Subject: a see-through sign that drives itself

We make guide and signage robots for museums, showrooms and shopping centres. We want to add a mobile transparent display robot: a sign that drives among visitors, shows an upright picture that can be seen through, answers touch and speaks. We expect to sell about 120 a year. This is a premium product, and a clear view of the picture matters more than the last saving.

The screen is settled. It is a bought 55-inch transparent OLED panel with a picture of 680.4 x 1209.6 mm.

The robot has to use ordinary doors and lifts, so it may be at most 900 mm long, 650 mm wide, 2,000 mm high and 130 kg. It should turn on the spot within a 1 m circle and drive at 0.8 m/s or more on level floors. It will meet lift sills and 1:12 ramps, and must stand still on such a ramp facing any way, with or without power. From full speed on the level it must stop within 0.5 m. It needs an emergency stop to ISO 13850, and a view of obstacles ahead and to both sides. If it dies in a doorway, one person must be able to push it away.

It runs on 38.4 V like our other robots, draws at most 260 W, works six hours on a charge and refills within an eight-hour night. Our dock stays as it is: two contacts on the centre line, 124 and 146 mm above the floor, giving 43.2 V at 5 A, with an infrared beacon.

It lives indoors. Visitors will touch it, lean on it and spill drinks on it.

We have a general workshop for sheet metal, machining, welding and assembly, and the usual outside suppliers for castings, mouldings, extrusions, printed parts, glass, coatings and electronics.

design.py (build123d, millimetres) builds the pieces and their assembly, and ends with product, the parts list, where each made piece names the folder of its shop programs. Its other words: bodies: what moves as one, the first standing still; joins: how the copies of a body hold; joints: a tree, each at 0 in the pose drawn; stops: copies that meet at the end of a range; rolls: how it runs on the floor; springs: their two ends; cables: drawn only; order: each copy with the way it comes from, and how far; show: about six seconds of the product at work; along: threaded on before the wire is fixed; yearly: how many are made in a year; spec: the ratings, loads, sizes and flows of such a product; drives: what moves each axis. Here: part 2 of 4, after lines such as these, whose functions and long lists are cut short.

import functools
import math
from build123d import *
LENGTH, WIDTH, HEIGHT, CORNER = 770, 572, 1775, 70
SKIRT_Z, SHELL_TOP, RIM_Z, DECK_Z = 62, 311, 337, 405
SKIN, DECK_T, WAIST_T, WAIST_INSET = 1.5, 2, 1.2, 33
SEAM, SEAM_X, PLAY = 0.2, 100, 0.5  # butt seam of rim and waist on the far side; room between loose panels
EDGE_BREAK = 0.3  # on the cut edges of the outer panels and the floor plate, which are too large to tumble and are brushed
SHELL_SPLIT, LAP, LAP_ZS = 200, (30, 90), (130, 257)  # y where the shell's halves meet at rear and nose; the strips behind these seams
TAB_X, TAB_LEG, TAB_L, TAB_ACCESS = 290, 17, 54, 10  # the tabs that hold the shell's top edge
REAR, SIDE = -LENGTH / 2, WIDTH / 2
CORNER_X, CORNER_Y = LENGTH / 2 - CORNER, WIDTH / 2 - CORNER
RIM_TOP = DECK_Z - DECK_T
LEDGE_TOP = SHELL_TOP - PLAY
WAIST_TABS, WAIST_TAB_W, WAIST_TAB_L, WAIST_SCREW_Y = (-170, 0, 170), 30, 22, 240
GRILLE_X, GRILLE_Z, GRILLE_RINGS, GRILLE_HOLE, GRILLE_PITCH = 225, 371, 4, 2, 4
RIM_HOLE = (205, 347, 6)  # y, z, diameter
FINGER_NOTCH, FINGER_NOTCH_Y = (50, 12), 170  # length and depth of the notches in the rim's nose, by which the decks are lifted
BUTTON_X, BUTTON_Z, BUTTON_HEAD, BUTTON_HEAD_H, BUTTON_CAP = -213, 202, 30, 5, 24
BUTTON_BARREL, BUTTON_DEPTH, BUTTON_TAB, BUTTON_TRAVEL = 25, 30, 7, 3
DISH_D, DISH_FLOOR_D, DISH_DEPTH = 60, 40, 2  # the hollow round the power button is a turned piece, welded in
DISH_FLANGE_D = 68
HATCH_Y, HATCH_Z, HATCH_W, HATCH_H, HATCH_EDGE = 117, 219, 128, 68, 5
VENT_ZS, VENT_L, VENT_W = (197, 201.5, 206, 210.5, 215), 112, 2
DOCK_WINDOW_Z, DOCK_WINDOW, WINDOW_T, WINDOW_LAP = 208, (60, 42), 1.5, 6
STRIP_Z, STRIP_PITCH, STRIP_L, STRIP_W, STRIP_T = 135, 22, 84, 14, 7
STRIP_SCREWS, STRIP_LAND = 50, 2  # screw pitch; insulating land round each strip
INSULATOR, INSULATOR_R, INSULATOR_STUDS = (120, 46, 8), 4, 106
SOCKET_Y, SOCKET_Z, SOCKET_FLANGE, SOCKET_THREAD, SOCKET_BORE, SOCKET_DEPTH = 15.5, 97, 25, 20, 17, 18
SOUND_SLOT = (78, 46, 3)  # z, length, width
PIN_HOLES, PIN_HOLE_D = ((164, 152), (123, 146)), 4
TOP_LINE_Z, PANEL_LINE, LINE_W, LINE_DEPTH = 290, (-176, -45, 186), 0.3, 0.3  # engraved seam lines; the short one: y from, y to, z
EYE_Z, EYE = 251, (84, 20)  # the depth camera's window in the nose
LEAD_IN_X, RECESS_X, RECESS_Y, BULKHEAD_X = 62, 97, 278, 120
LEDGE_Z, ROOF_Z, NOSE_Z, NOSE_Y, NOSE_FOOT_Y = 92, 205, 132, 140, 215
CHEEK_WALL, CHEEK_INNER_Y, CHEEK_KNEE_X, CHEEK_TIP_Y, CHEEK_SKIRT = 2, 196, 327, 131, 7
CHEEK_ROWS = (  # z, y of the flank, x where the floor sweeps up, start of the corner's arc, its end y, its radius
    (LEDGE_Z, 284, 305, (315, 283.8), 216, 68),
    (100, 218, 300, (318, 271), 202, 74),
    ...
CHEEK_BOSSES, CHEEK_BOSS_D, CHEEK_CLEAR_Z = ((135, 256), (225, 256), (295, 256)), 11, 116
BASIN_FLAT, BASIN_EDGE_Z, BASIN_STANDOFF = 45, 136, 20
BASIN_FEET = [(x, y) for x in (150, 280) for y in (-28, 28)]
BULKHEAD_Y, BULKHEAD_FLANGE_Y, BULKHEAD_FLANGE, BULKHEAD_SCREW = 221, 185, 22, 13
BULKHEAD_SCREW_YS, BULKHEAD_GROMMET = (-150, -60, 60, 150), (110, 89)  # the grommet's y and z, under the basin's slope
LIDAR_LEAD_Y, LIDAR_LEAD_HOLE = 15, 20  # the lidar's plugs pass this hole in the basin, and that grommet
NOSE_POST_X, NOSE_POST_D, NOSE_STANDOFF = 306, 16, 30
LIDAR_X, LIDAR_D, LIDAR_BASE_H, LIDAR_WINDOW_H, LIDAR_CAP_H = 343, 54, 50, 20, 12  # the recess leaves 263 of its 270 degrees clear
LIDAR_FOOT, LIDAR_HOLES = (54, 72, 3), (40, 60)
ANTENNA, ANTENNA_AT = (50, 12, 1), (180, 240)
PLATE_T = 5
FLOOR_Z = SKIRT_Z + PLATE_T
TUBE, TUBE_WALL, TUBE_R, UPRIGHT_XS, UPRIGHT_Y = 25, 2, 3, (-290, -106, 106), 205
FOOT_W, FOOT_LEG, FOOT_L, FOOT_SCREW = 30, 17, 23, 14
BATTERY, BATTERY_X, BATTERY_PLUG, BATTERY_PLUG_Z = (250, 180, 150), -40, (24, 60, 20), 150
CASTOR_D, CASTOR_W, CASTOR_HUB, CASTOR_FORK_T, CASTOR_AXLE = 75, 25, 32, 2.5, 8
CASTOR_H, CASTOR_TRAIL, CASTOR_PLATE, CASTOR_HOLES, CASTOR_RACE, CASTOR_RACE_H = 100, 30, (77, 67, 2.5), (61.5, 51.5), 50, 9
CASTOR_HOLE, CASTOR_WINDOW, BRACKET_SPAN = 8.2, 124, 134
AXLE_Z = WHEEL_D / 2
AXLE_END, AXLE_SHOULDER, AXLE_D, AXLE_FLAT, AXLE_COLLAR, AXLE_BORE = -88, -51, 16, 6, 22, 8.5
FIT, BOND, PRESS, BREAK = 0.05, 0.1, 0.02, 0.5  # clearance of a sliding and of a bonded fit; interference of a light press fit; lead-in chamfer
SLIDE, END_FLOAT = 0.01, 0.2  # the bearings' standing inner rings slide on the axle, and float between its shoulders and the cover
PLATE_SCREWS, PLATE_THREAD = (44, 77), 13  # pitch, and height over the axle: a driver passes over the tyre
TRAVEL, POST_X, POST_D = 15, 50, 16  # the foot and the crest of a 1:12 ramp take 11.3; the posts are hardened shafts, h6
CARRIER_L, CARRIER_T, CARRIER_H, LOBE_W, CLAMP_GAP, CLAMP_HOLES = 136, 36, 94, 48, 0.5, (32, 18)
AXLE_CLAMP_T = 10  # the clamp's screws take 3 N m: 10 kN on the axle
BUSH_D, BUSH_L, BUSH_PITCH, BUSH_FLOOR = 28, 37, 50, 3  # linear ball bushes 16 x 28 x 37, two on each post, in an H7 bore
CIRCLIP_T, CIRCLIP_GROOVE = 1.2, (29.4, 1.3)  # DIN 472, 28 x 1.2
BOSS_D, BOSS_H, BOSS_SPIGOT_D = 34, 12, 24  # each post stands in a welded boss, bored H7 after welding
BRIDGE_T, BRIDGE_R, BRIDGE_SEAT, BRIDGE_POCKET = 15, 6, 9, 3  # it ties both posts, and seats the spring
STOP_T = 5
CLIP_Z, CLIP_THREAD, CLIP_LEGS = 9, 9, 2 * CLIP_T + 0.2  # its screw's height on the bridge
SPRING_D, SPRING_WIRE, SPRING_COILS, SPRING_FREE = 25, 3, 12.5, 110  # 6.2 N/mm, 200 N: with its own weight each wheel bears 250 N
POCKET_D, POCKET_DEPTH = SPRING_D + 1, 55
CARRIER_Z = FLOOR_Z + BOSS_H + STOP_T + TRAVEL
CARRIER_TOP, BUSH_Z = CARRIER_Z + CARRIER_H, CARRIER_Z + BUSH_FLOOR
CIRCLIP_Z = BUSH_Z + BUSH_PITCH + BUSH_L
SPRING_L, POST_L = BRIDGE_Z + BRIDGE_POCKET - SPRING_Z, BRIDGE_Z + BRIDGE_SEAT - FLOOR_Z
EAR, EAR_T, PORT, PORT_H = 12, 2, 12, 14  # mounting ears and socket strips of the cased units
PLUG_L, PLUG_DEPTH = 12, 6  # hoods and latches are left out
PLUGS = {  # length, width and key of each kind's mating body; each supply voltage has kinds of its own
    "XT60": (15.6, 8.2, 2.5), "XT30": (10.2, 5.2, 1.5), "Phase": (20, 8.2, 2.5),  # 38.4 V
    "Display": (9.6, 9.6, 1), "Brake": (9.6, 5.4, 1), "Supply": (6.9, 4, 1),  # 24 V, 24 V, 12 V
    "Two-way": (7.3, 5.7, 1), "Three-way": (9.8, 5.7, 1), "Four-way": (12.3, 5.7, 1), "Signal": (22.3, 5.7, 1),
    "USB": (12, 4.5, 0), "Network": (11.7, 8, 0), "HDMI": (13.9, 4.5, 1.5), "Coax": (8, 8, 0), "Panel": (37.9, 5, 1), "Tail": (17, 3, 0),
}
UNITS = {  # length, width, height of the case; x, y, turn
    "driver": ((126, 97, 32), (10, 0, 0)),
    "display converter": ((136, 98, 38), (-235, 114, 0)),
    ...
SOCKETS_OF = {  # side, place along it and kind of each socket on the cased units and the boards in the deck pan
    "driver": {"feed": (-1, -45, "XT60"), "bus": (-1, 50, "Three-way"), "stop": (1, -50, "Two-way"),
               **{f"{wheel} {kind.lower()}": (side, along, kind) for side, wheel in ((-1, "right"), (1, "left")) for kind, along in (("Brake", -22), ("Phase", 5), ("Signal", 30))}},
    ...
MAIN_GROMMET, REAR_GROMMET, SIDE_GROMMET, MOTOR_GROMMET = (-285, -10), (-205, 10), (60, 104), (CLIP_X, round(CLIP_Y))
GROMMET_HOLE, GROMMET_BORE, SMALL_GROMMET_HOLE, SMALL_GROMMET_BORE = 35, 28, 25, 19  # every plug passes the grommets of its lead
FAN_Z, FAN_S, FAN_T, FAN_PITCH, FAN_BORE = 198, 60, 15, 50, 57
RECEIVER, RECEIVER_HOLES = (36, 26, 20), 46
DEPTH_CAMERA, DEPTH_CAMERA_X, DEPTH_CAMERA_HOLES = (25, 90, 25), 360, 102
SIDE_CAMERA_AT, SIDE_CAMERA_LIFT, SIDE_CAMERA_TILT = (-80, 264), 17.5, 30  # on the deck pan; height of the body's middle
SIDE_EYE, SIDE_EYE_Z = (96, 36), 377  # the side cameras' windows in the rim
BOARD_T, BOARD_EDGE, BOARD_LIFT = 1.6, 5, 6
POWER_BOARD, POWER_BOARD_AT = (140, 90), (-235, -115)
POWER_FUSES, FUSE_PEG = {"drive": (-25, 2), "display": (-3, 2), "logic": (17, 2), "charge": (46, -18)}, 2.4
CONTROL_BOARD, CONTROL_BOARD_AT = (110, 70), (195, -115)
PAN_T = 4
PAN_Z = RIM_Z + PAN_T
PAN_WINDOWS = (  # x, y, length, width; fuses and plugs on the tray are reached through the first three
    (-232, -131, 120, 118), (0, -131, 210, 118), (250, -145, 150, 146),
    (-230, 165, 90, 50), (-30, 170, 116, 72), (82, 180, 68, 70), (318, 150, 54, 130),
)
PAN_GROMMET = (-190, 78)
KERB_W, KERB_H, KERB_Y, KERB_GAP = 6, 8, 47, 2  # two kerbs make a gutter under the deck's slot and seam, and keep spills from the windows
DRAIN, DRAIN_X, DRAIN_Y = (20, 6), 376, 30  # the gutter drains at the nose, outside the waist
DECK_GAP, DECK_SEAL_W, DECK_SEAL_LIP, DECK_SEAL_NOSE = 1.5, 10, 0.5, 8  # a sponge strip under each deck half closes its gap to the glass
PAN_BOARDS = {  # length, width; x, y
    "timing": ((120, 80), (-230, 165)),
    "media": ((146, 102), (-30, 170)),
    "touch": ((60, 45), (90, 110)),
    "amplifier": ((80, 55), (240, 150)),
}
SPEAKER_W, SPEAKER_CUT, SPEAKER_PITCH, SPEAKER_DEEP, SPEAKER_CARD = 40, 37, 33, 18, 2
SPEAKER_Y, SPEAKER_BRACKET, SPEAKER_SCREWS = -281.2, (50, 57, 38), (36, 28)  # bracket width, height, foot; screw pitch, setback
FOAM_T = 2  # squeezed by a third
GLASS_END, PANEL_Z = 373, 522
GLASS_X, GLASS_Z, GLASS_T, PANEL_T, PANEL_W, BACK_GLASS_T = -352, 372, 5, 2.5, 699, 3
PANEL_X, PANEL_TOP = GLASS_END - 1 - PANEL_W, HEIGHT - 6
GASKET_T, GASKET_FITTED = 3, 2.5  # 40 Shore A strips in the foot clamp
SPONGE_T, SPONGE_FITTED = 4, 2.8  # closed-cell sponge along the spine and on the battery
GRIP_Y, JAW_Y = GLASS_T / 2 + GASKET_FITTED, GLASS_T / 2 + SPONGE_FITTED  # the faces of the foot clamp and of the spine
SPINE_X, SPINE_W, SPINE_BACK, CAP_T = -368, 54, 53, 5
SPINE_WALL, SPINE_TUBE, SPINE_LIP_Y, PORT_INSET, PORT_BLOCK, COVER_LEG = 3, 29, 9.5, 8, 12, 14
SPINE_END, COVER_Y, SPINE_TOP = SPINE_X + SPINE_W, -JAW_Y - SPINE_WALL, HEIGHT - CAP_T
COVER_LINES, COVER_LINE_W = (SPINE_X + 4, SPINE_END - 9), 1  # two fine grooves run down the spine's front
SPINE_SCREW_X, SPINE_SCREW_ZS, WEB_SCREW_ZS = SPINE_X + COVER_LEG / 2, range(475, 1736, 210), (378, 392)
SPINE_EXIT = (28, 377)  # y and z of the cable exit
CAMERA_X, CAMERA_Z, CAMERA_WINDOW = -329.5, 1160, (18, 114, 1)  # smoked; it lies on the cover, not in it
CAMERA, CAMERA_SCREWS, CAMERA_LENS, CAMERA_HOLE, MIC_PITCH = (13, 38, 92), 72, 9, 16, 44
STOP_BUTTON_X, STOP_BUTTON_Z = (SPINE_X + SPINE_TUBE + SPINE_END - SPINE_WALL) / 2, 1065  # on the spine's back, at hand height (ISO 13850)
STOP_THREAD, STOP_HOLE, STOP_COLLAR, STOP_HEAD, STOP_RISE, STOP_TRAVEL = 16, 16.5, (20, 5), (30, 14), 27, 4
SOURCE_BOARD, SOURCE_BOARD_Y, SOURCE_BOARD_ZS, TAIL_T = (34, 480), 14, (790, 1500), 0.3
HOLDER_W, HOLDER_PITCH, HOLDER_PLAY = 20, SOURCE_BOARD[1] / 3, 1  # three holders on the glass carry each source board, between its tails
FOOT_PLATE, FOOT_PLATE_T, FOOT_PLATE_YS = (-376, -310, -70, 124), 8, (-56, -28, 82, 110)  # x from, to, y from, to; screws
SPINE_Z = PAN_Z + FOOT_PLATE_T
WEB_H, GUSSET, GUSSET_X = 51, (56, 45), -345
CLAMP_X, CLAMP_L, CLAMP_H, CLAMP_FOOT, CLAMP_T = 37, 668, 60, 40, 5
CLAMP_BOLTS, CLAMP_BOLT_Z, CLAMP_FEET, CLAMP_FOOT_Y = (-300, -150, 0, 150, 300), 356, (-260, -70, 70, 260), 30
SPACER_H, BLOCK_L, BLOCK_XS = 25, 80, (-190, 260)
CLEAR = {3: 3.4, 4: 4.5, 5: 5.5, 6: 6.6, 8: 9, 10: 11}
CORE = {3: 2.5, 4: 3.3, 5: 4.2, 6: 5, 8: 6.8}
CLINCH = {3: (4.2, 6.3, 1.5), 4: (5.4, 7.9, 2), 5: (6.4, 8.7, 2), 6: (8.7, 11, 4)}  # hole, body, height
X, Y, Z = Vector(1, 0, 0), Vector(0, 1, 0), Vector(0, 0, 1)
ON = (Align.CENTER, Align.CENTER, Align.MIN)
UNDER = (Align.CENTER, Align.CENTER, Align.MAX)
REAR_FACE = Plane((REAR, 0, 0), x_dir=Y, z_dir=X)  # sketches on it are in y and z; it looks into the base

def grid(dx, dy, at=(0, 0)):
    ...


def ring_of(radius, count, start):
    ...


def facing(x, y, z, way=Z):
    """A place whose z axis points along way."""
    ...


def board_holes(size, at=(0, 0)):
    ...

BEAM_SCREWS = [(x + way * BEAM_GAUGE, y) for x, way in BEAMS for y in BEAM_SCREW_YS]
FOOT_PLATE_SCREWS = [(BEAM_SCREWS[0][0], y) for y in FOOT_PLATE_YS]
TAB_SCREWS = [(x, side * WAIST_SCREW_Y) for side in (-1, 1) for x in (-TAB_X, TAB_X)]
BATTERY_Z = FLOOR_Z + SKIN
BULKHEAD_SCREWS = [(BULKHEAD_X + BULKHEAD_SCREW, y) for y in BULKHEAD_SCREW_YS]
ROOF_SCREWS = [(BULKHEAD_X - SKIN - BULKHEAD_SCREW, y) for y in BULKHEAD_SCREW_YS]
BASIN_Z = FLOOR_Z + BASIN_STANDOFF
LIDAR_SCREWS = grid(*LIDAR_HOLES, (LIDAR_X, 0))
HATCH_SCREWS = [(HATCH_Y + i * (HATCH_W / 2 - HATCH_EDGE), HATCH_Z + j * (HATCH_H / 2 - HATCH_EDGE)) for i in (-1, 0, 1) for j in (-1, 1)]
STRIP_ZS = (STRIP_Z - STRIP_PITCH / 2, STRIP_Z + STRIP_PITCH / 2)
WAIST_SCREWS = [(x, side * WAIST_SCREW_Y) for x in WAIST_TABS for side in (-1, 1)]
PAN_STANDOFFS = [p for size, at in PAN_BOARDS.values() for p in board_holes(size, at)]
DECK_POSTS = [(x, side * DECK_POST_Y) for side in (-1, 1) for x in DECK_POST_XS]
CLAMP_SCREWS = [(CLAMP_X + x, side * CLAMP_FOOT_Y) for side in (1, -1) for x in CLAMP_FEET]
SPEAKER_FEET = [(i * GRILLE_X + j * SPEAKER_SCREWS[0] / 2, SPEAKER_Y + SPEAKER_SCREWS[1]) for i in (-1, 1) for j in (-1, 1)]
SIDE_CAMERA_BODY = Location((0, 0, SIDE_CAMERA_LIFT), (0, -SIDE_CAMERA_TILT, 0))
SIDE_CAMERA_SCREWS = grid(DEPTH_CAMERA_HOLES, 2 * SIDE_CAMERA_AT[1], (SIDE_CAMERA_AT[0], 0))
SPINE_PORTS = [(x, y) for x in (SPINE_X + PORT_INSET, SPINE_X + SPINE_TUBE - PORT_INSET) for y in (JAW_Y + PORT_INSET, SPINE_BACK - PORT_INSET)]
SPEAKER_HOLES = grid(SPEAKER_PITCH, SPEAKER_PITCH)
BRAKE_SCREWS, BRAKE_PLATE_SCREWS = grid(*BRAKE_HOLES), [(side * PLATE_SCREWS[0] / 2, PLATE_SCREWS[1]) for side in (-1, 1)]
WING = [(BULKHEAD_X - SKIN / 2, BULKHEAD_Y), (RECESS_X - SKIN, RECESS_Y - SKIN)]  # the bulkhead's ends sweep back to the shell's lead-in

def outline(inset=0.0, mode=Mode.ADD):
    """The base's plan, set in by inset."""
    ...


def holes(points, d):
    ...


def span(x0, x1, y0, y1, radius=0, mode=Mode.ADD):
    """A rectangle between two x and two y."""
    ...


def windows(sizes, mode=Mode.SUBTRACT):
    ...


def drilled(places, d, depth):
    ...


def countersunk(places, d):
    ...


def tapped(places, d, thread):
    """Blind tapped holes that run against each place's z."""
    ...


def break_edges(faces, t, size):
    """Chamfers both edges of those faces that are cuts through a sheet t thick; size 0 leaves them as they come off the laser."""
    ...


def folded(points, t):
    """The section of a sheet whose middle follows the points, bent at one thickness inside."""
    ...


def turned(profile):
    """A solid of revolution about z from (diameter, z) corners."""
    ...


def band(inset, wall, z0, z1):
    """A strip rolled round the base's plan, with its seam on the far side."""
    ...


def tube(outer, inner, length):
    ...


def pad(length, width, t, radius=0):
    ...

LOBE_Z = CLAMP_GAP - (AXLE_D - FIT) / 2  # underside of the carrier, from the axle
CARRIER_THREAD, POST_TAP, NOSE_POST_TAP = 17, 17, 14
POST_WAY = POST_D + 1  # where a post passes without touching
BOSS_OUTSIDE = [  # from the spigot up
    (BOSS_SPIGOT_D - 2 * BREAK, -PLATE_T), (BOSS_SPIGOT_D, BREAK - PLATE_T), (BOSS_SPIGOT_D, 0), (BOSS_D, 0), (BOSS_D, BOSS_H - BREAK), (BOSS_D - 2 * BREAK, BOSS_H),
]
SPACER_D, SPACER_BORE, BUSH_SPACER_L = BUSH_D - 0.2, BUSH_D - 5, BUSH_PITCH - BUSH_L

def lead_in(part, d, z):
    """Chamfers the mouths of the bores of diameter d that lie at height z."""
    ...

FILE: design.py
def make_carrier():
    """The axle's centre line is its y axis; the wheel is at +y."""
    low, top = CARRIER_Z - AXLE_Z, CARRIER_TOP - AXLE_Z
    seats = [(x, 0, top) for x in (-POST_X, POST_X)]
    with BuildPart() as carrier:
        with BuildSketch(Plane.XZ):
            span(-CARRIER_L / 2, CARRIER_L / 2, low, top)
            span(-LOBE_W / 2, LOBE_W / 2, LOBE_Z, low)
            span(-AXLE_D / 2, AXLE_D / 2, LOBE_Z, AXLE_FLAT, mode=Mode.SUBTRACT)  # the axle's flat bears on the floor of this slot
        extrude(amount=CARRIER_T / 2, both=True)
        drilled(seats, POST_WAY, CARRIER_H)
        drilled(seats, BUSH_D, CARRIER_H - BUSH_FLOOR)
        drilled([(x, y, CIRCLIP_Z - AXLE_Z + CIRCLIP_GROOVE[1]) for x, y, _ in seats], *CIRCLIP_GROOVE)
        drilled([(0, 0, top)], POCKET_D, POCKET_DEPTH)
        for d in (BUSH_D, POCKET_D):
            lead_in(carrier, d, top)
        tapped([facing(*p, LOBE_Z, -Z) for p in grid(*CLAMP_HOLES)], 6, CARRIER_THREAD)
        tapped([facing(x, CARRIER_T / 2, z, Y) for x, z in BRAKE_PLATE_SCREWS], 5, PLATE_THREAD)
    return carrier.part


def make_axle_clamp():
    with BuildPart() as clamp:
        with BuildSketch():
            RectangleRounded(LOBE_W + 2, CARRIER_T, 3)
            holes(grid(*CLAMP_HOLES), CLEAR[6])
        extrude(amount=-AXLE_CLAMP_T)
    return clamp.part


def make_post_boss():
    """z = 0 lies on the floor plate; the post's foot stands at that height."""
    with BuildPart() as boss:
        add(turned([(0, -PLATE_T), *BOSS_OUTSIDE, (0, BOSS_H)]))
        drilled([(0, 0, BOSS_H)], POST_D, BOSS_H)
        drilled([(0, 0, 0)], CLEAR[8], PLATE_T)
        lead_in(boss, POST_D, BOSS_H)
    return boss.part


def make_guide_post():
    with BuildPart() as post:
        Cylinder((POST_D - SLIDE) / 2, POST_L, align=ON)
        chamfer(post.edges().filter_by(GeomType.CIRCLE), BREAK)
        tapped([facing(0, 0, 0, -Z), facing(0, 0, POST_L)], 8, POST_TAP)
    return post.part


def make_post_bridge():
    """z = 0 is its underside; the wheel is at +y."""
    seats = [facing(x, 0, 0, -Z) for x in (-POST_X, POST_X)]
    with BuildPart() as bridge:
        add(pad(CARRIER_L, CARRIER_T, BRIDGE_T, BRIDGE_R))
        drilled(seats, CLEAR[8], BRIDGE_T)
        drilled(seats, POST_D, BRIDGE_SEAT)
        drilled([facing(0, 0, 0, -Z)], POCKET_D, BRIDGE_POCKET)
        for d in (POST_D, POCKET_D):
            lead_in(bridge, d, 0)
        tapped([facing(0, -CARRIER_T / 2, CLIP_Z, -Y)], 4, CLIP_THREAD)
    return bridge.part


def make_spring():
    return tube(SPRING_D, SPRING_D - 2 * SPRING_WIRE, SPRING_L)


def make_stop_ring():
    return tube(BOSS_D, POST_WAY, STOP_T)


def make_bush():
    groove_span, groove_w, seal_d, seal_inset = 26.5, 1.6, 23.2, 0.8
    with BuildPart() as bush:
        Cylinder(BUSH_D / 2, BUSH_L, align=ON)
        chamfer(bush.edges().filter_by(GeomType.CIRCLE), BREAK)
        with Locations(*[(0, 0, (BUSH_L - groove_w + side * (groove_span - groove_w)) / 2) for side in (-1, 1)]):
            add(tube(BUSH_D + 1, BUSH_D - 1, groove_w), mode=Mode.SUBTRACT)
        drilled([facing(0, 0, 0, -Z), facing(0, 0, BUSH_L)], seal_d, seal_inset)
        drilled([(0, 0, BUSH_L)], POST_D + 2 * PRESS, BUSH_L)
    return bush.part


def make_bush_spacer():
    return tube(SPACER_D, SPACER_BORE, BUSH_SPACER_L)


def make_bush_circlip():
    """As it sits in its groove, with the gap at -y."""
    outer, width, lug, gap = CIRCLIP_GROOVE[0] / 2, 2.9, 4.8, 5.4
    eyes = [(side * (gap + lug) / 2, lug / 2 + 1 - outer) for side in (-1, 1)]
    with BuildPart() as ring:
        with BuildSketch():
            Circle(outer)
            with Locations((0, -0.2 * width)):
                Circle(outer - 0.8 * width, mode=Mode.SUBTRACT)
            with Locations(*eyes):
                Circle(lug / 2 - 0.2)
            holes(eyes, 2)
            span(-gap / 2, gap / 2, -outer, 0, mode=Mode.SUBTRACT)
        extrude(amount=CIRCLIP_T)
    return ring.part


# ======== Castor: the plate's top is z = 0, the wheel trails at -x

CASTOR_CROWN = -CASTOR_PLATE[2] - CASTOR_RACE_H
CASTOR_AXLE_AT = Location((-CASTOR_TRAIL, 0, CASTOR_D / 2 - CASTOR_H), (90, 0, 0))


def make_castor_plate():
    t, under = CASTOR_PLATE[2], CASTOR_CROWN - CASTOR_FORK_T - 0.2
    with BuildPart() as plate:
        with BuildSketch():
            RectangleRounded(*CASTOR_PLATE[:2], 6)
            holes(grid(*CASTOR_HOLES), CASTOR_HOLE)
        extrude(amount=-t)
        add(turned([(0, -t), (36, -t), (46, -t - 4), (10, -t - 4), (10, under), (15, under), (10, under - 2.4), (0, under - 2.4)]))  # upper race and king pin
    return plate.part


def make_castor_fork():
    with BuildPart() as fork:
        with BuildSketch(Plane.YZ):
            with Locations((0, CASTOR_CROWN - CASTOR_H)):  # a crown and two legs
                RectangleRounded(CASTOR_HUB + 2 * CASTOR_FORK_T, 2 * CASTOR_H, 2.5 * CASTOR_FORK_T)
                RectangleRounded(CASTOR_HUB, 2 * (CASTOR_H - CASTOR_FORK_T), 1.5 * CASTOR_FORK_T, mode=Mode.SUBTRACT)
        extrude(amount=CASTOR_D, both=True)
        with BuildSketch(Plane.XZ):
            with Locations((-CASTOR_TRAIL, CASTOR_D / 2 - CASTOR_H)):
                Circle(1.3 * CASTOR_AXLE)
            span(-CASTOR_RACE / 2, CASTOR_RACE / 2, CASTOR_CROWN - CASTOR_RACE_H, CASTOR_CROWN)
            make_hull()
        extrude(amount=CASTOR_D, both=True, mode=Mode.INTERSECT)
        with Locations((0, 0, CASTOR_CROWN)):  # lower race
            Cone(CASTOR_RACE / 2, 23, CASTOR_RACE_H / 2, align=ON)
            Cylinder(5.1, 3 * CASTOR_RACE_H, mode=Mode.SUBTRACT)
        with Locations(CASTOR_AXLE_AT):
            Cylinder(CASTOR_AXLE / 2, CASTOR_HUB + 2 * CASTOR_FORK_T + 1.6 * CASTOR_AXLE)
        for side in (-1, 1):  # bolt head and nut
            with BuildSketch(Plane(CASTOR_AXLE_AT).offset(side * (CASTOR_HUB / 2 + CASTOR_FORK_T))):
                RegularPolygon(0.8 * CASTOR_AXLE, 6, major_radius=False)
            extrude(amount=side * 5.2)
    return fork.part


def make_castor_wheel():
    with BuildPart() as wheel:
        with Locations(CASTOR_AXLE_AT):
            Cylinder(CASTOR_D / 2, CASTOR_W)
        fillet(wheel.edges().filter_by(GeomType.CIRCLE), 9)
        with Locations(*[CASTOR_AXLE_AT * Pos(0, 0, side * CASTOR_W / 2) for side in (-1, 1)]):
            Cylinder(0.32 * CASTOR_D, 8, mode=Mode.SUBTRACT)
        with Locations(CASTOR_AXLE_AT):
            Cylinder(9, CASTOR_HUB - 0.4)
            Cylinder(CASTOR_AXLE / 2 + 0.1, CASTOR_HUB, mode=Mode.SUBTRACT)
    return wheel.part


# ======== Shell

def shell_half(side, edge):
    """Each half comes off sideways under the deck pan; the right one takes the rear and the nose with it."""
    with BuildPart() as shell:
        with BuildSketch(Plane.XY.offset(SKIRT_Z)):
            outline()
            outline(SKIN, Mode.SUBTRACT)
            span(-LENGTH, LENGTH, SHELL_SPLIT + side * PLAY / 2, -side * WIDTH, mode=Mode.SUBTRACT)
        extrude(amount=SHELL_TOP - SKIRT_Z)
        with BuildSketch(Plane.YZ.offset(LEAD_IN_X)):  # the lidar's opening
            Polygon((-WIDTH, LEDGE_Z), (-NOSE_FOOT_Y, LEDGE_Z), (-NOSE_Y, NOSE_Z), (NOSE_Y, NOSE_Z), (NOSE_FOOT_Y, LEDGE_Z), (WIDTH, LEDGE_Z), (WIDTH, ROOF_Z), (-WIDTH, ROOF_Z), align=None)
        extrude(amount=LENGTH, mode=Mode.SUBTRACT)
        break_edges(shell.faces(), SKIN, edge)
        with BuildSketch(Plane.XY.offset(LEDGE_Z + SKIN)):  # a tongue is bent in and leads into it
            add(folded([(x, side * y) for x, y in ((LEAD_IN_X - 10, SIDE - SKIN / 2), (LEAD_IN_X + SKIN, SIDE - SKIN / 2), (RECESS_X, RECESS_Y))], SKIN))
        extrude(amount=ROOF_Z - LEDGE_Z - 2 * SKIN)
        with BuildSketch(Plane.XY.offset(TOP_LINE_Z)):  # a short seam line runs down from the top edge
            span(SEAM_X - LINE_W / 2, SEAM_X + LINE_W / 2, side * (SIDE - LINE_DEPTH), side * SIDE)
        extrude(amount=SHELL_TOP - TOP_LINE_Z, mode=Mode.SUBTRACT)
        with BuildSketch(Plane.XY.offset(TOP_LINE_Z)):  # runs across the rear and round its corners
            span(-LENGTH, -CORNER_X, -WIDTH, WIDTH)
            outline(LINE_DEPTH, Mode.SUBTRACT)
        extrude(amount=LINE_W / 2, both=True, mode=Mode.SUBTRACT)
    return shell.part


def make_left_shell(edge=EDGE_BREAK):
    return shell_half(1, edge)


def make_right_shell(edge=EDGE_BREAK):
    with BuildPart() as shell:
        add(shell_half(-1, edge))
        drilled([facing(BUTTON_X, -SIDE, BUTTON_Z, -Y)], DISH_D, SKIN)
        with BuildSketch(Plane.YZ.offset(LENGTH / 2)):
            with Locations((0, EYE_Z)):
                SlotOverall(*EYE)
        extrude(amount=-SKIN, mode=Mode.SUBTRACT)
        break_edges(shell.faces(Select.LAST), SKIN, edge)
        with BuildSketch(REAR_FACE):
            with Locations((HATCH_Y, HATCH_Z)):
                RectangleRounded(HATCH_W - 4 * HATCH_EDGE - 2, HATCH_H - 4 * HATCH_EDGE - 2, 3)
            with Locations(*HATCH_SCREWS):
                Circle(CLINCH[3][0] / 2)
            with Locations((0, DOCK_WINDOW_Z)):
                RectangleRounded(DOCK_WINDOW[0] - 2 * WINDOW_LAP, DOCK_WINDOW[1] - 2 * WINDOW_LAP, 3)
            with Locations(*[(0, z) for z in STRIP_ZS]):
                SlotOverall(STRIP_L + 2 * STRIP_LAND + PLAY, STRIP_W + 2 * STRIP_LAND + PLAY)
            with Locations((-SOCKET_Y, SOCKET_Z), (SOCKET_Y, SOCKET_Z)):
                Circle(SOCKET_THREAD / 2 + 0.1)
            with Locations((0, SOUND_SLOT[0])):
                SlotOverall(*SOUND_SLOT[1:])
            with Locations(*PIN_HOLES):
                Circle(PIN_HOLE_D / 2)
        extrude(amount=SKIN, mode=Mode.SUBTRACT)
        with BuildSketch(REAR_FACE):
            span(*PANEL_LINE[:2], PANEL_LINE[2] - LINE_W / 2, PANEL_LINE[2] + LINE_W / 2)
        extrude(amount=LINE_DEPTH, mode=Mode.SUBTRACT)
    return shell.part


DISH_BACK = -DISH_DEPTH - SKIN
DISH_OUTSIDE = [(DISH_D - 0.3, 0), (DISH_D - 0.3, -SKIN), (DISH_FLANGE_D, -SKIN), (DISH_FLANGE_D, DISH_BACK)]
DISH_INSIDE = [(DISH_D - 2, 0), (DISH_FLOOR_D, -DISH_DEPTH), (BUTTON_BARREL + 0.2, -DISH_DEPTH), (BUTTON_BARREL + 0.2, DISH_BACK)]


def make_button_dish():
    """z = 0 is flush with the shell's outside."""
    return turned(DISH_OUTSIDE + DISH_INSIDE[::-1])


def make_shell_foot():
    with BuildPart() as foot:
        with BuildSketch(Plane.XZ):
            add(folded([(SKIN / 2, FOOT_LEG), (SKIN / 2, SKIN / 2), (FOOT_L, SKIN / 2)], SKIN))
        extrude(amount=FOOT_W / 2, both=True)
        drilled([(FOOT_SCREW, 0, SKIN)], CLINCH[5][0], SKIN)
    return foot.part


def make_shell_tab():
    """z = 0 lies under the waist ledge."""
    with BuildPart() as tab:
        with BuildSketch(Plane.XZ):
            add(folded([(SKIN / 2, -TAB_LEG), (SKIN / 2, -SKIN / 2), (TAB_L, -SKIN / 2)], SKIN))
        extrude(amount=FOOT_W / 2, both=True)
        drilled([(SIDE - SKIN - WAIST_SCREW_Y, 0, 0)], CLINCH[4][0], SKIN)
    return tab.part


def make_lap_strip():
    return pad(*LAP, SKIN, 2)


def make_hatch():
    """Drawn in the rear face's y and z."""
    with BuildPart() as hatch:
        with BuildSketch():
            with Locations((HATCH_Y, HATCH_Z)):
                RectangleRounded(HATCH_W, HATCH_H, 2)
            with Locations(*[(HATCH_Y, z) for z in VENT_ZS]):
                SlotOverall(VENT_L, VENT_W, mode=Mode.SUBTRACT)
            holes(HATCH_SCREWS, CLEAR[3])
        extrude(amount=-SKIN)
    return hatch.part


def make_dock_window():
    return pad(*DOCK_WINDOW, WINDOW_T, 1)


def make_nose_window():
    return pad(EYE[0] + 2 * WINDOW_LAP, EYE[1] + 2 * WINDOW_LAP, WINDOW_T, 3)


def make_side_window():
    return pad(SIDE_EYE[0] + 2 * WINDOW_LAP, SIDE_EYE[1] + 2 * WINDOW_LAP, WINDOW_T, 3)


STRIP_EDGE, STRIP_THREAD, STUD_WELL = 2, 5, (6, 1.5)


def make_charging_strip():
    with BuildPart() as strip:
        with BuildSketch():
            SlotOverall(STRIP_L, STRIP_W)
        extrude(amount=STRIP_T)
        fillet(strip.faces().sort_by(Axis.Z)[-1].edges(), STRIP_EDGE)
        tapped([facing(side * STRIP_SCREWS / 2, 0, 0, -Z) for side in (-1, 1)], 3, STRIP_THREAD)
    return strip.part


def make_insulator():
    """z = 0 lies on the inside of the shell; the lands pass through it."""
    with BuildPart() as block:
        with BuildSketch():
            RectangleRounded(*INSULATOR[:2], INSULATOR_R)
        extrude(amount=-INSULATOR[2])
        with BuildSketch():
            with GridLocations(0, STRIP_PITCH, 1, 2):
                SlotOverall(STRIP_L + 2 * STRIP_LAND, STRIP_W + 2 * STRIP_LAND)
        extrude(amount=SKIN)
        drilled([(*p, SKIN) for p in grid(STRIP_SCREWS, STRIP_PITCH)], CLEAR[3], INSULATOR[2] + SKIN)
        studs = [(side * INSULATOR_STUDS / 2, 0, 0) for side in (-1, 1)]
        drilled(studs, CLEAR[4], INSULATOR[2])
        drilled(studs, *STUD_WELL)
    return block.part


def make_waist():
    y, z = SIDE - WAIST_INSET - WAIST_T / 2, RIM_Z - WAIST_T / 2
    with BuildPart() as waist:
        add(band(WAIST_INSET, WAIST_T, LEDGE_TOP, RIM_Z - 2.5 * WAIST_T))
        for x, screw_y in WAIST_SCREWS:
            side = math.copysign(1, screw_y)
            with BuildSketch(Plane.YZ.offset(x)):
                add(folded([(side * y, z - 10), (side * y, z), (side * (y - WAIST_TAB_L), z)], WAIST_T))
            extrude(amount=WAIST_TAB_W / 2, both=True)
        drilled([(*p, RIM_Z) for p in WAIST_SCREWS], CLINCH[4][0], WAIST_T)
    return waist.part


def make_waist_ledge():
    with BuildPart() as ledge:
        with BuildSketch(Plane.XY.offset(LEDGE_TOP)):
            outline(SKIN + PLAY)
            outline(WAIST_INSET + 5, Mode.SUBTRACT)
            with Locations(*TAB_SCREWS):
                RectangleRounded(FOOT_W, 24, 4)
            holes(TAB_SCREWS, CLEAR[5])
        extrude(amount=-SKIN)
    return ledge.part


# ======== Lidar recess

def cheek_plan(row, wall):
    """One level of the left cheek, or with wall of the room under it."""
    z, flank, sweep, (arc_x, arc_y), end_y, radius = row
    front, back, inner = LENGTH / 2 - SKIN - PLAY - wall, LEAD_IN_X - 10 - wall, CHEEK_INNER_Y + wall
    start, end = (arc_x, arc_y - wall), (front, max(end_y, CHEEK_TIP_Y + 3 * wall + 2))
    with BuildLine() as edge:
        Polyline(end, (front, CHEEK_TIP_Y + 3 * wall), (CHEEK_KNEE_X + wall / 2, inner), (back, inner), (back, flank - wall), (sweep, flank - wall), start)
        RadiusArc(start, end, radius)
    return Pos(0, 0, z - wall) * Face(Wire(edge.edges()))


def cheek_body(wall):
    with BuildPart() as body:
        loft([cheek_plan(row, wall) for row in ((LEDGE_Z - CHEEK_SKIRT, *CHEEK_ROWS[0][1:]), *CHEEK_ROWS)], ruled=True)
    return body.part

@functools.cache
def make_left_cheek():
    with BuildPart() as cheek:
        add(cheek_body(0))
        add(cheek_body(CHEEK_WALL), mode=Mode.SUBTRACT)
        with BuildSketch(Plane.XY.offset(CHEEK_CLEAR_Z)):  # open over the castor bracket; the cut follows the inner wall and leaves the skin whole
            front, inner = LENGTH / 2 - SKIN - PLAY - CHEEK_WALL - 1, CHEEK_INNER_Y + 2 * CHEEK_WALL
            Polygon((0, 0), (front, 0), (front, CHEEK_TIP_Y + 7 * CHEEK_WALL), (CHEEK_KNEE_X + 2 * CHEEK_WALL, inner), (0, inner), align=None)
        extrude(amount=-CHEEK_CLEAR_Z, mode=Mode.SUBTRACT)
        with BuildSketch():  # it ends at the bulkhead
            edge = [(x + SKIN, y + PLAY) for x, y in WING]
            Polygon((0, 0), (edge[0][0], 0), *edge, (LEAD_IN_X, edge[-1][1]), (LEAD_IN_X, SIDE), (0, SIDE), align=None)
        extrude(amount=ROOF_Z, mode=Mode.SUBTRACT)
        with Locations(*[(*p, FLOOR_Z) for p in CHEEK_BOSSES]):
            Cylinder(CHEEK_BOSS_D / 2, LEDGE_Z + 2.2 - FLOOR_Z, align=ON)
        drilled([facing(*p, FLOOR_Z, -Z) for p in CHEEK_BOSSES], 5, 10)  # for heat-set inserts M4
    return cheek.part


def make_right_cheek():
    with BuildPart() as cheek:
        add(mirror(make_left_cheek(), Plane.XZ, mode=Mode.PRIVATE))
    return cheek.part


def make_basin():
    z, edge_y, front = BASIN_Z + SKIN / 2, CHEEK_INNER_Y - 1, LENGTH / 2 - SKIN - PLAY
    slope = math.atan2(BASIN_EDGE_Z - z, edge_y - BASIN_FLAT)
    with BuildPart() as basin:
        with BuildSketch(Plane.YZ.offset(BULKHEAD_X + PLAY)):
            add(folded([(-edge_y, BASIN_EDGE_Z), (-BASIN_FLAT, z), (BASIN_FLAT, z), (edge_y, BASIN_EDGE_Z)], SKIN))
        extrude(amount=front - BULKHEAD_X - PLAY)
        for side in (-1, 1):  # the front corners follow the cheeks
            wing = Plane((0, side * edge_y, BASIN_EDGE_Z), x_dir=X, z_dir=(0, -side * math.sin(slope), math.cos(slope)))
            with BuildSketch(wing):
                corner = [(CHEEK_KNEE_X - 1, 0), (front, 0), (front, -side * (edge_y + 2 - CHEEK_TIP_Y) / math.cos(slope))]
                Polygon(*corner[::-side], align=None)
            extrude(amount=SKIN, both=True, mode=Mode.SUBTRACT)
        for points, d in ((BASIN_FEET, CLEAR[4]), (LIDAR_SCREWS, CLINCH[3][0]), ([(NOSE_POST_X, 0)], NOSE_POST_D + 1), ([(LIDAR_X, LIDAR_LEAD_Y)], LIDAR_LEAD_HOLE)):
            drilled([(*p, BASIN_Z + SKIN) for p in points], d, SKIN)
    return basin.part


def make_bulkhead():
    x, low, high = BULKHEAD_X - SKIN / 2, FLOOR_Z + SKIN / 2, ROOF_Z - SKIN / 2
    with BuildPart() as bulkhead:
        with BuildSketch(Plane.XZ):
            add(folded([(BULKHEAD_X + BULKHEAD_FLANGE, low), (x, low), (x, high), (BULKHEAD_X - SKIN - BULKHEAD_FLANGE, high)], SKIN))
        extrude(amount=BULKHEAD_FLANGE_Y, both=True)
        with BuildSketch(Plane.XY.offset(LEDGE_Z - CHEEK_SKIRT)):
            add(folded([(x, -y) for x, y in WING[::-1]] + WING, SKIN))
            span(0, LENGTH, -BULKHEAD_FLANGE_Y, BULKHEAD_FLANGE_Y, mode=Mode.SUBTRACT)
        extrude(amount=ROOF_Z - LEDGE_Z + CHEEK_SKIRT)
        with BuildSketch(Plane.YZ.offset(BULKHEAD_X)):  # reliefs beside the top flange
            with Locations(*[(side * (BULKHEAD_FLANGE_Y + 1), ROOF_Z) for side in (-1, 1)]):
                SlotOverall(7 * SKIN, 2, rotation=90)
        extrude(amount=-SKIN, mode=Mode.SUBTRACT)
        drilled([(*p, FLOOR_Z + SKIN) for p in BULKHEAD_SCREWS], CLEAR[5], SKIN)
        drilled([(*p, ROOF_Z) for p in ROOF_SCREWS], CLINCH[4][0], SKIN)
        drilled([facing(BULKHEAD_X, *BULKHEAD_GROMMET, X)], SMALL_GROMMET_HOLE, SKIN)
    return bulkhead.part


def make_roof(edge=EDGE_BREAK):
    with BuildPart() as roof:
        with BuildSketch(Plane.XY.offset(ROOF_Z)):
            outline(SKIN + PLAY)
            span(-LENGTH, LEAD_IN_X, -WIDTH, WIDTH, mode=Mode.SUBTRACT)
            span(0, BULKHEAD_X - SKIN - BULKHEAD_FLANGE, -UPRIGHT_Y, UPRIGHT_Y, mode=Mode.SUBTRACT)
            for side in (-1, 1):
                span(0, BULKHEAD_X, side * BULKHEAD_FLANGE_Y, side * BULKHEAD_Y, 2, Mode.SUBTRACT)
                span(0, RECESS_X + SKIN, side * (RECESS_Y - SKIN), side * WIDTH, mode=Mode.SUBTRACT)  # the shell's tongues pass here
        extrude(amount=SKIN)
        break_edges(roof.faces(), SKIN, edge)
        for points, d in ((ROOF_SCREWS, CLEAR[4]), ([(NOSE_POST_X, 0)], CLEAR[5])):
            drilled([(*p, ROOF_Z + SKIN) for p in points], d, SKIN)
    return roof.part


NOSE_POST_L = ROOF_Z - FLOOR_Z


def make_nose_post():
    with BuildPart() as post:
        Cylinder(NOSE_POST_D / 2, NOSE_POST_L, align=ON)
        chamfer(post.edges().filter_by(GeomType.CIRCLE), BREAK)
        tapped([facing(0, 0, 0, -Z), facing(0, 0, NOSE_POST_L)], 5, NOSE_POST_TAP)
    return post.part


# ======== Deck

def grille():
    """Hole centres of one grille, in rings round a middle hole."""
    return [(0, 0)] + [p for ring in range(1, GRILLE_RINGS + 1) for p in ring_of(ring * GRILLE_PITCH, 6 * ring, 0)]


def make_rim(edge=EDGE_BREAK):
    with BuildPart() as rim:
        add(band(0, SKIN, RIM_Z, RIM_TOP))
        with BuildSketch(Plane.YZ.offset(LENGTH / 2)):
            with Locations((-FINGER_NOTCH_Y, RIM_TOP), (FINGER_NOTCH_Y, RIM_TOP)):
                RectangleRounded(FINGER_NOTCH[0], 2 * FINGER_NOTCH[1], 6)
        extrude(amount=-SKIN, mode=Mode.SUBTRACT)
        with BuildSketch(Plane.XZ):  # the side cameras look out here
            with Locations((SIDE_CAMERA_AT[0], SIDE_EYE_Z)):
                RectangleRounded(*SIDE_EYE, 8)
        extrude(amount=WIDTH, both=True, mode=Mode.SUBTRACT)
        break_edges(rim.faces().filter_by(lambda face: abs(face.center().X - SEAM_X) > SEAM), SKIN, edge)  # the seam stays square for its weld
        with BuildSketch(Plane.XZ.offset(SIDE)):
            with Locations((-GRILLE_X, GRILLE_Z), (GRILLE_X, GRILLE_Z)):
                with Locations(*grille()):
                    Circle(GRILLE_HOLE / 2)
        extrude(amount=-SKIN, mode=Mode.SUBTRACT)
        drilled([facing(REAR, *RIM_HOLE[:2], -X)], RIM_HOLE[2], SKIN)
    return rim.part


def make_upper_plate():
    with BuildPart() as plate:
        with BuildSketch(Plane.XY.offset(RIM_Z)):
            outline(SKIN)
            windows(PAN_WINDOWS)
            holes(BEAM_SCREWS, CLEAR[6])
            holes(FOOT_PLATE_SCREWS, CLEAR[8])
            holes(CLAMP_SCREWS, CLINCH[6][0])
            holes(WAIST_SCREWS, CLEAR[4])
            holes(TAB_SCREWS, TAB_ACCESS)
            holes(PAN_STANDOFFS, CLINCH[3][0])
            holes([PAN_GROMMET], GROMMET_HOLE)
            with Locations((DRAIN_X, -DRAIN_Y), (DRAIN_X, DRAIN_Y)):
                SlotOverall(*DRAIN, rotation=90, mode=Mode.SUBTRACT)
            holes(DECK_POSTS + SPEAKER_FEET + SIDE_CAMERA_SCREWS, 4)  # tapped
        extrude(amount=PAN_T)
    return plate.part


def kerb(side, foot_y):
    """It runs from the rim's nose along the foot clamp, and round the spine's foot to the rim's rear."""
    end, knee, near, far = LENGTH / 2 - SKIN, FOOT_PLATE[1] + KERB_GAP, side * KERB_Y, foot_y + side * KERB_GAP
    with BuildPart() as strip:
        with BuildSketch(Plane.XY.offset(PAN_Z)) as plan:
            span(knee, end, near, near + side * KERB_W)
            span(knee, knee + KERB_W, near, far + side * KERB_W)
            span(-end, knee + KERB_W, far, far + side * KERB_W)
            fillet(plan.vertices().filter_by_position(Axis.X, knee - 1, 0), 2)
        extrude(amount=KERB_H)
    return strip.part


def make_front_kerb():
    return kerb(-1, FOOT_PLATE[2])


def make_back_kerb():
    return kerb(1, FOOT_PLATE[3])


def make_deck_seal():
    """Its edge is drawn into the glass that it presses on; a tab closes the slot's end. The other half's is turned over."""
    lip, end = GLASS_T / 2 - DECK_SEAL_LIP, GLASS_END + DECK_SEAL_NOSE
    with BuildPart() as seal:
        with BuildSketch():
            span(SPINE_END, end, lip, lip + DECK_SEAL_W)
            span(GLASS_END, end, 0, lip)
        extrude(amount=FOAM_T)
    return seal.part


def deck_half(side, edge):
    with BuildPart() as deck:
        with BuildSketch(Plane.XY.offset(RIM_TOP)):
            outline()
            span(-LENGTH, LENGTH, side * SEAM / 2, -side * WIDTH, mode=Mode.SUBTRACT)
            span(SPINE_X, GLASS_END + 2, -GLASS_T / 2 - DECK_GAP, GLASS_T / 2 + DECK_GAP, mode=Mode.SUBTRACT)
            span(SPINE_X - PLAY, SPINE_END + PLAY, COVER_Y - PLAY, SPINE_BACK + PLAY, mode=Mode.SUBTRACT)
        extrude(amount=DECK_T)
        break_edges(deck.faces(), DECK_T, edge)
    return deck.part


def make_front_deck(edge=EDGE_BREAK):
    return deck_half(-1, edge)


def make_back_deck(edge=EDGE_BREAK):
    return deck_half(1, edge)


def make_speaker_bracket():
    """Its face is y = 0 and its foot points to +y."""
    width, height, foot = SPEAKER_BRACKET
    with BuildPart() as bracket:
        with BuildSketch(Plane.YZ):
            add(folded([(SKIN / 2, height), (SKIN / 2, SKIN / 2), (foot, SKIN / 2)], SKIN))
        extrude(amount=width / 2, both=True)
        drilled([facing(0, 0, GRILLE_Z - PAN_Z, -Y)], SPEAKER_CUT, SKIN)
        drilled([facing(x, 0, GRILLE_Z - PAN_Z + z, -Y) for x, z in SPEAKER_HOLES], CLINCH[3][0], SKIN)
        drilled([(side * SPEAKER_SCREWS[0] / 2, SPEAKER_SCREWS[1], SKIN) for side in (-1, 1)], CLEAR[4], SKIN)
    return bracket.part


def make_speaker_gasket():
    return tube(SPEAKER_W, SPEAKER_W - 5, FOAM_T)


# ======== Display

SPINE_THREAD, COVER_LEG_THREAD = 19, 8.5


def spine_section():
    """A closed tube with four screw ports, and beside it a channel for boards and leads."""
    tube_end = SPINE_X + SPINE_TUBE
    with BuildSketch() as section:
        span(SPINE_X, tube_end, JAW_Y, SPINE_BACK)
        span(tube_end, SPINE_END, SPINE_LIP_Y, SPINE_BACK)
        span(tube_end, SPINE_END - SPINE_WALL, 0, SPINE_BACK - SPINE_WALL, mode=Mode.SUBTRACT)
        span(SPINE_X + SPINE_WALL, tube_end - SPINE_WALL, JAW_Y + PORT_BLOCK, SPINE_BACK - PORT_BLOCK, mode=Mode.SUBTRACT)
        span(SPINE_X + PORT_BLOCK, tube_end - PORT_BLOCK, JAW_Y + SPINE_WALL, SPINE_BACK - SPINE_WALL, mode=Mode.SUBTRACT)
        fillet(section.vertices(), 1)
        holes(SPINE_PORTS, CORE[5])
    return section.sketch


SPINE_SCREWS = [(SPINE_SCREW_X, z) for z in (*WEB_SCREW_ZS, *SPINE_SCREW_ZS)]
CAMERA_HOLES = [(CAMERA_Z + side * pitch / 2, d) for pitch, d in ((CAMERA_SCREWS, CLEAR[3]), (MIC_PITCH, 2)) for side in (-1, 1)]


def make_spine():
    with BuildPart() as spine:
        with BuildSketch(Plane.XY.offset(SPINE_Z)):
            add(spine_section())
        extrude(amount=SPINE_TOP - SPINE_Z)
        drilled([facing(*p, z, way) for p in SPINE_PORTS for z, way in ((SPINE_Z, -Z), (SPINE_TOP, Z))], 5, SPINE_THREAD)  # tapped
        drilled([facing(SPINE_SCREW_X, SPINE_BACK, z, Y) for z in WEB_SCREW_ZS], CLEAR[4], SPINE_BACK)
        countersunk([facing(SPINE_SCREW_X, SPINE_BACK, z, Y) for z in SPINE_SCREW_ZS], 4)
        for z, d in CAMERA_HOLES:  # the camera's screws and microphone ports
            drilled([facing(CAMERA_X, SPINE_BACK, z, Y)], d, SPINE_WALL)
        drilled([facing(STOP_BUTTON_X, SPINE_BACK, STOP_BUTTON_Z, Y)], STOP_HOLE, SPINE_WALL)
        drilled([facing(SPINE_END, *SPINE_EXIT, X)], SMALL_GROMMET_HOLE, SPINE_WALL)
    return spine.part


def cover_section():
    with BuildSketch() as section:
        span(SPINE_X, SPINE_END, COVER_Y, -JAW_Y)
        span(SPINE_X, SPINE_X + COVER_LEG, COVER_Y, JAW_Y)
        fillet(section.vertices(), 1)
        holes([(x, COVER_Y) for x in COVER_LINES], COVER_LINE_W)
    return section.sketch


def make_spine_cover():
    with BuildPart() as cover:
        with BuildSketch(Plane.XY.offset(SPINE_Z)):
            add(cover_section())
        extrude(amount=SPINE_TOP - SPINE_Z)
        tapped([facing(x, JAW_Y, z, Y) for x, z in SPINE_SCREWS], 4, COVER_LEG_THREAD)
        drilled([facing(CAMERA_X, COVER_Y, CAMERA_Z, -Y)], CAMERA_HOLE, SPINE_WALL)
    return cover.part


def make_camera_window():
    return pad(*CAMERA_WINDOW, 3)


def make_spine_cap():
    with BuildPart() as cap:
        with BuildSketch(Plane.XY.offset(SPINE_TOP)):
            span(SPINE_X, SPINE_END, COVER_Y, SPINE_BACK, 1)
            span(GLASS_X - 2, 0, -GLASS_T / 2 - 1, GLASS_T / 2 + 1, 1, Mode.SUBTRACT)
        extrude(amount=CAP_T)
        countersunk([facing(*p, HEIGHT) for p in SPINE_PORTS], 5)
    return cap.part


def make_socket_foot():
    with BuildPart() as foot:
        with BuildSketch(Plane.XY.offset(PAN_Z)):
            span(*FOOT_PLATE, 4)
            holes(FOOT_PLATE_SCREWS, CLEAR[8])
        extrude(amount=FOOT_PLATE_T)
        countersunk([facing(*p, PAN_Z, -Z) for p in SPINE_PORTS], 5)
    return foot.part


def make_socket_web():
    """Drawn in x and z."""
    with BuildPart() as web:
        with BuildSketch():
            span(SPINE_X - 2, SPINE_END - 2, SPINE_Z, SPINE_Z + WEB_H)
            holes([(SPINE_SCREW_X, z) for z in WEB_SCREW_ZS], CLEAR[4])
        extrude(amount=PLATE_T)
    return web.part


def make_socket_gusset():
    (length, height), nib = GUSSET, 8
    with BuildPart() as gusset:
        with BuildSketch():
            Polygon((nib, 0), (length, 0), (length, nib), (nib, height), (0, height), (0, nib), align=None)
        extrude(amount=PLATE_T)
    return gusset.part


def make_clamp_angle():
    """Angle 60 x 40 x 5 with its heel on the x axis; the foot points to +y."""
    with BuildPart() as angle:
        with BuildSketch(Plane.YZ):
            span(0, CLAMP_T, 0, CLAMP_H)
            span(0, CLAMP_FOOT, 0, CLAMP_T)
        extrude(amount=CLAMP_L / 2, both=True)
        drilled([facing(x, 0, CLAMP_BOLT_Z - PAN_Z, -Y) for x in CLAMP_BOLTS], CLEAR[6], CLAMP_T)
        drilled([(x, CLAMP_FOOT_Y - GRIP_Y, CLAMP_T) for x in CLAMP_FEET], CLEAR[6], CLAMP_T)
    return angle.part


def make_clamp_spacer():
    with BuildPart() as spacer:
        Box(CLAMP_L, 2 * GRIP_Y, SPACER_H, align=ON)
        drilled([facing(x, GRIP_Y, CLAMP_BOLT_Z - PAN_Z, Y) for x in CLAMP_BOLTS], CLEAR[6], 2 * GRIP_Y)
    return spacer.part


FOOT_GASKET_W, SPINE_GASKET_W, BLOCK_T = 8, SPINE_X + SPINE_TUBE - GLASS_X, GLASS_Z - PAN_Z - SPACER_H
FOOT_GASKET_ZS = (GLASS_Z + 1 + FOOT_GASKET_W / 2, PAN_Z + CLAMP_H - FOOT_GASKET_W / 2)  # narrow, so that the angles can squeeze them


def make_setting_block():
    return pad(BLOCK_L, 2 * GRIP_Y - 1, BLOCK_T)


def make_foot_gasket():
    return pad(CLAMP_L, FOOT_GASKET_W, GASKET_T)


def make_spine_gasket():
    return pad(SPINE_GASKET_W, SPINE_TOP - GLASS_Z, SPONGE_T)


def make_board_holder():
    """It is bonded to the glass beside the panel's edge, and the board to it. Its sloping back leads it into the spine's channel."""
    back, front, foot = SPINE_X + SPINE_TUBE + HOLDER_PLAY, PANEL_X - TAIL_T, GLASS_T / 2
    seat, tip = front - BOARD_T, SOURCE_BOARD_Y + SOURCE_BOARD[0] - 2
    with BuildPart() as holder:
        with BuildSketch():
            Polygon((back, foot), (front, foot), (front, SOURCE_BOARD_Y), (seat, SOURCE_BOARD_Y), (seat, tip), (seat - 3, tip), (back, foot + 5), align=None)
        extrude(amount=HOLDER_W / 2, both=True)
    return holder.part


def pane(x0, x1, z0, z1, y0, t):
    with BuildPart() as sheet:
        with BuildSketch(Plane.XZ.offset(-y0)):
            span(x0, x1, z0, z1)
        extrude(amount=-t)
    return sheet.part


def make_cover_glass():
    with BuildPart() as glass:
        add(pane(GLASS_X, GLASS_END, GLASS_Z, HEIGHT, -GLASS_T / 2, GLASS_T))
        chamfer(glass.edges(), 0.5)
    return glass.part


def make_oled_panel():
    return pane(PANEL_X, PANEL_X + PANEL_W, PANEL_Z, PANEL_TOP, GLASS_T / 2, PANEL_T)


def make_back_glass():
    return pane(PANEL_X + 5, PANEL_X + PANEL_W, PANEL_Z, PANEL_TOP, GLASS_T / 2 + PANEL_T, BACK_GLASS_T)


def make_source_board():
    """A strip board that hangs on the panel's edge by six flex tails."""
    (width, length), tail, start = SOURCE_BOARD, TAIL_T, SOURCE_BOARD_Y
    with BuildPart() as board:
        with BuildSketch(Plane.YZ.offset(PANEL_X - tail)):
            span(start, start + width, -length / 2, length / 2)
        extrude(amount=-BOARD_T)
        with BuildSketch(Plane.YZ.offset(PANEL_X)):
            with Locations(((GLASS_T / 2 + start + 4) / 2, 0)):
                with GridLocations(0, length / 6, 1, 6):
                    Rectangle(start + 4 - GLASS_T / 2, 45)
        extrude(amount=-tail)
    return board.part


def make_camera_bar():
    """Its back is z = 0; it looks along +z."""
    width, deep, length = CAMERA
    with BuildPart() as bar:
        add(pad(width, length, deep, 2))
        with Locations((0, 0, deep)):
            Cylinder(CAMERA_LENS / 2, 3, align=ON)
        drilled([facing(0, side * CAMERA_SCREWS / 2, 0, -Z) for side in (-1, 1)], 3, 8)
    return bar.part


# ======== Electrics

def circuit_board(size):
    with BuildPart() as board:
        with BuildSketch():
            RectangleRounded(*size, 3)
            holes(board_holes(size), 3.2)
        extrude(amount=BOARD_T)
    return board.part


def make_power_board():
    with BuildPart() as board:
        add(circuit_board(POWER_BOARD))
        drilled([(*p, BOARD_T) for p in POWER_FUSES.values()], FUSE_PEG, BOARD_T)  # for the fuse holders' pegs
    return board.part


def make_control_board():
    return circuit_board(CONTROL_BOARD)


HEADER_H = 8


def make_plug(kind, grip=2 * PRESS):
    """A plug, or without grip its socket; the socket's mouth is z = 0."""
    length, width, key = PLUGS[kind]
    with BuildPart() as plug:
        with BuildSketch(Plane.XY.offset(-PLUG_DEPTH)) as section:
            if kind == "Coax":
                Circle((length + grip) / 2)
            else:
                Rectangle(length + grip, width + grip)
            if key:
                chamfer(section.vertices().group_by(Axis.Y)[-1], key)
        extrude(amount=PLUG_L)
    return plug.part


def mouth(name, socket):
    """A socket of a unit or a board, in its own frame."""
    if name in UNITS:
        y, z = (UNITS[name][0][1] + PORT) / 2, PORT_H
    else:
        y, z = PAN_BOARDS[name][0][1] / 2 - BOARD_EDGE, BOARD_T + HEADER_H
    side, along, _ = SOCKETS_OF[name][socket]
    return Pos(along, side * y, z)


def sockets(name):
    """The place, kind and hollow of each of its sockets."""
    return [(mouth(name, socket), kind, make_plug(kind, 0)) for socket, (*_, kind) in SOCKETS_OF[name].items()]


def make_bought_board(name):
    """A board as sold: a finned chip in the middle and sockets along the long edges."""
    length, width = size = PAN_BOARDS[name][0]
    with BuildPart() as board:
        add(circuit_board(size))
        with Locations((0, 0, BOARD_T)):
            Box(length / 3, width / 3, 4, align=ON)
            with GridLocations(length / 15, 0, 5, 1):
                Box(1.5, width / 3, 12, align=ON)
        for place, kind, hollow in sockets(name):
            with Locations(place):
                Box(PLUGS[kind][0] + 2, PLUGS[kind][1] + 2, HEADER_H, align=UNDER)
                add(hollow, mode=Mode.SUBTRACT)
    return board.part


def make_unit(name):
    """A cased unit as sold: mounting ears at both ends, a socket strip on each side, cooling ribs on top."""
    length, width, height = UNITS[name][0]
    with BuildPart() as unit:
        with BuildSketch():
            RectangleRounded(length + 2 * EAR, width, 3)
            holes(grid(length + EAR, width - 2 * EAR), CLEAR[4])
        extrude(amount=EAR_T)
        Box(length, width, height, align=ON)
        with Locations((0, 0, PORT_H)):
            Box(length - 10, width + 2 * PORT, PORT_H - EAR_T, align=UNDER)
        for place, _, hollow in sockets(name):
            with Locations(place):
                add(hollow, mode=Mode.SUBTRACT)
        with Locations((0, 0, height)):
            with GridLocations(0, 10, 1, width // 10 - 1):
                Box(length, 6, 5, align=UNDER, mode=Mode.SUBTRACT)
    return unit.part


def make_battery():
    with BuildPart() as battery:
        Box(*BATTERY, align=ON)
        fillet(battery.edges(), 3)
        with Locations((-BATTERY[0] / 2, MAIN_GROMMET[1], BATTERY_PLUG_Z - BATTERY_Z)):  # output, charge port, data port and switch input
            Box(*BATTERY_PLUG)
    return battery.part


def make_lidar_base():
    with BuildPart() as lidar:
        with BuildSketch():
            RectangleRounded(*LIDAR_FOOT[:2], 5)
            holes(grid(*LIDAR_HOLES), CLEAR[3])
        extrude(amount=LIDAR_FOOT[2])
        Cylinder(LIDAR_D / 2 - 0.5, LIDAR_BASE_H, align=ON)
    return lidar.part


def make_lidar_window():
    return turned([(0, 0), (LIDAR_D - 2, 0), (LIDAR_D - 6, LIDAR_WINDOW_H), (0, LIDAR_WINDOW_H)])


def make_lidar_cap():
    return turned([(0, 0), (LIDAR_D - 3, 0), (LIDAR_D - 3, LIDAR_CAP_H - 3), (LIDAR_D - 9, LIDAR_CAP_H), (0, LIDAR_CAP_H)])


def make_depth_camera():
    deep, length, height = DEPTH_CAMERA
    with BuildPart() as camera:
        with BuildSketch():
            RectangleRounded(deep, DEPTH_CAMERA_HOLES + EAR, 3)
            holes([(0, side * DEPTH_CAMERA_HOLES / 2) for side in (-1, 1)], CLEAR[4])
        extrude(amount=EAR_T)
        with BuildSketch(Plane.YZ):
            span(-length / 2, length / 2, 0, height, 5)
        extrude(amount=deep / 2, both=True)
        drilled([facing(deep / 2, y, height / 2, X) for y in (-30, -10, 10, 30)], 10, 1)  # imagers and projector
    return camera.part


def make_side_camera():
    """A depth camera on a foot that tilts it up; it looks along +x."""
    deep, length, height = DEPTH_CAMERA
    with BuildPart() as camera:
        with BuildSketch():
            RectangleRounded(deep, DEPTH_CAMERA_HOLES + EAR, 3)
            holes([(0, side * DEPTH_CAMERA_HOLES / 2) for side in (-1, 1)], CLEAR[4])
        extrude(amount=EAR_T)
        Box(10, length / 2, 8, align=ON)
        with Locations(SIDE_CAMERA_BODY):
            Box(deep, length, height)
        drilled([SIDE_CAMERA_BODY * facing(deep / 2, y, 0, X) for y in (-30, -10, 10, 30)], 10, 1)
    return camera.part


def make_dock_receiver():
    with BuildPart() as receiver:
        with BuildSketch():
            RectangleRounded(RECEIVER_HOLES + 10, RECEIVER[1], 3)
            holes([(side * RECEIVER_HOLES / 2, 0) for side in (-1, 1)], CLEAR[4])
        extrude(amount=EAR_T)
        Box(*RECEIVER, align=ON)
        with Locations(*[(x, 0, RECEIVER[2]) for x in (-11, 0, 11)]):
            Cylinder(3, 4, align=ON)
    return receiver.part


def make_antenna():
    return pad(*ANTENNA)


FAN_HUB, FAN_ARM = 29, 2.4


def make_fan_frame():
    with BuildPart() as frame:
        with BuildSketch():
            RectangleRounded(FAN_S, FAN_S, 4)
            Circle(FAN_BORE / 2, mode=Mode.SUBTRACT)
            holes(grid(FAN_PITCH, FAN_PITCH), 4.3)
        extrude(amount=FAN_T)
        Cylinder(FAN_HUB / 2, FAN_ARM, align=ON)
        with PolarLocations((FAN_HUB + FAN_BORE) / 4, 3, start_angle=-90):
            Box((FAN_BORE - FAN_HUB) / 2 + 2, 3.8, FAN_ARM, align=ON)
    return frame.part


def make_fan_rotor():
    low, high = FAN_ARM + 0.4, FAN_T - 0.5
    with BuildPart() as rotor:
        with Locations((0, 0, (low + high) / 2)):
            Cylinder(FAN_HUB / 2, high - low)
            with PolarLocations(FAN_HUB / 2 + 5, 7):
                Box(15, 14, 1, rotation=(40, 0, 0))
    return rotor.part
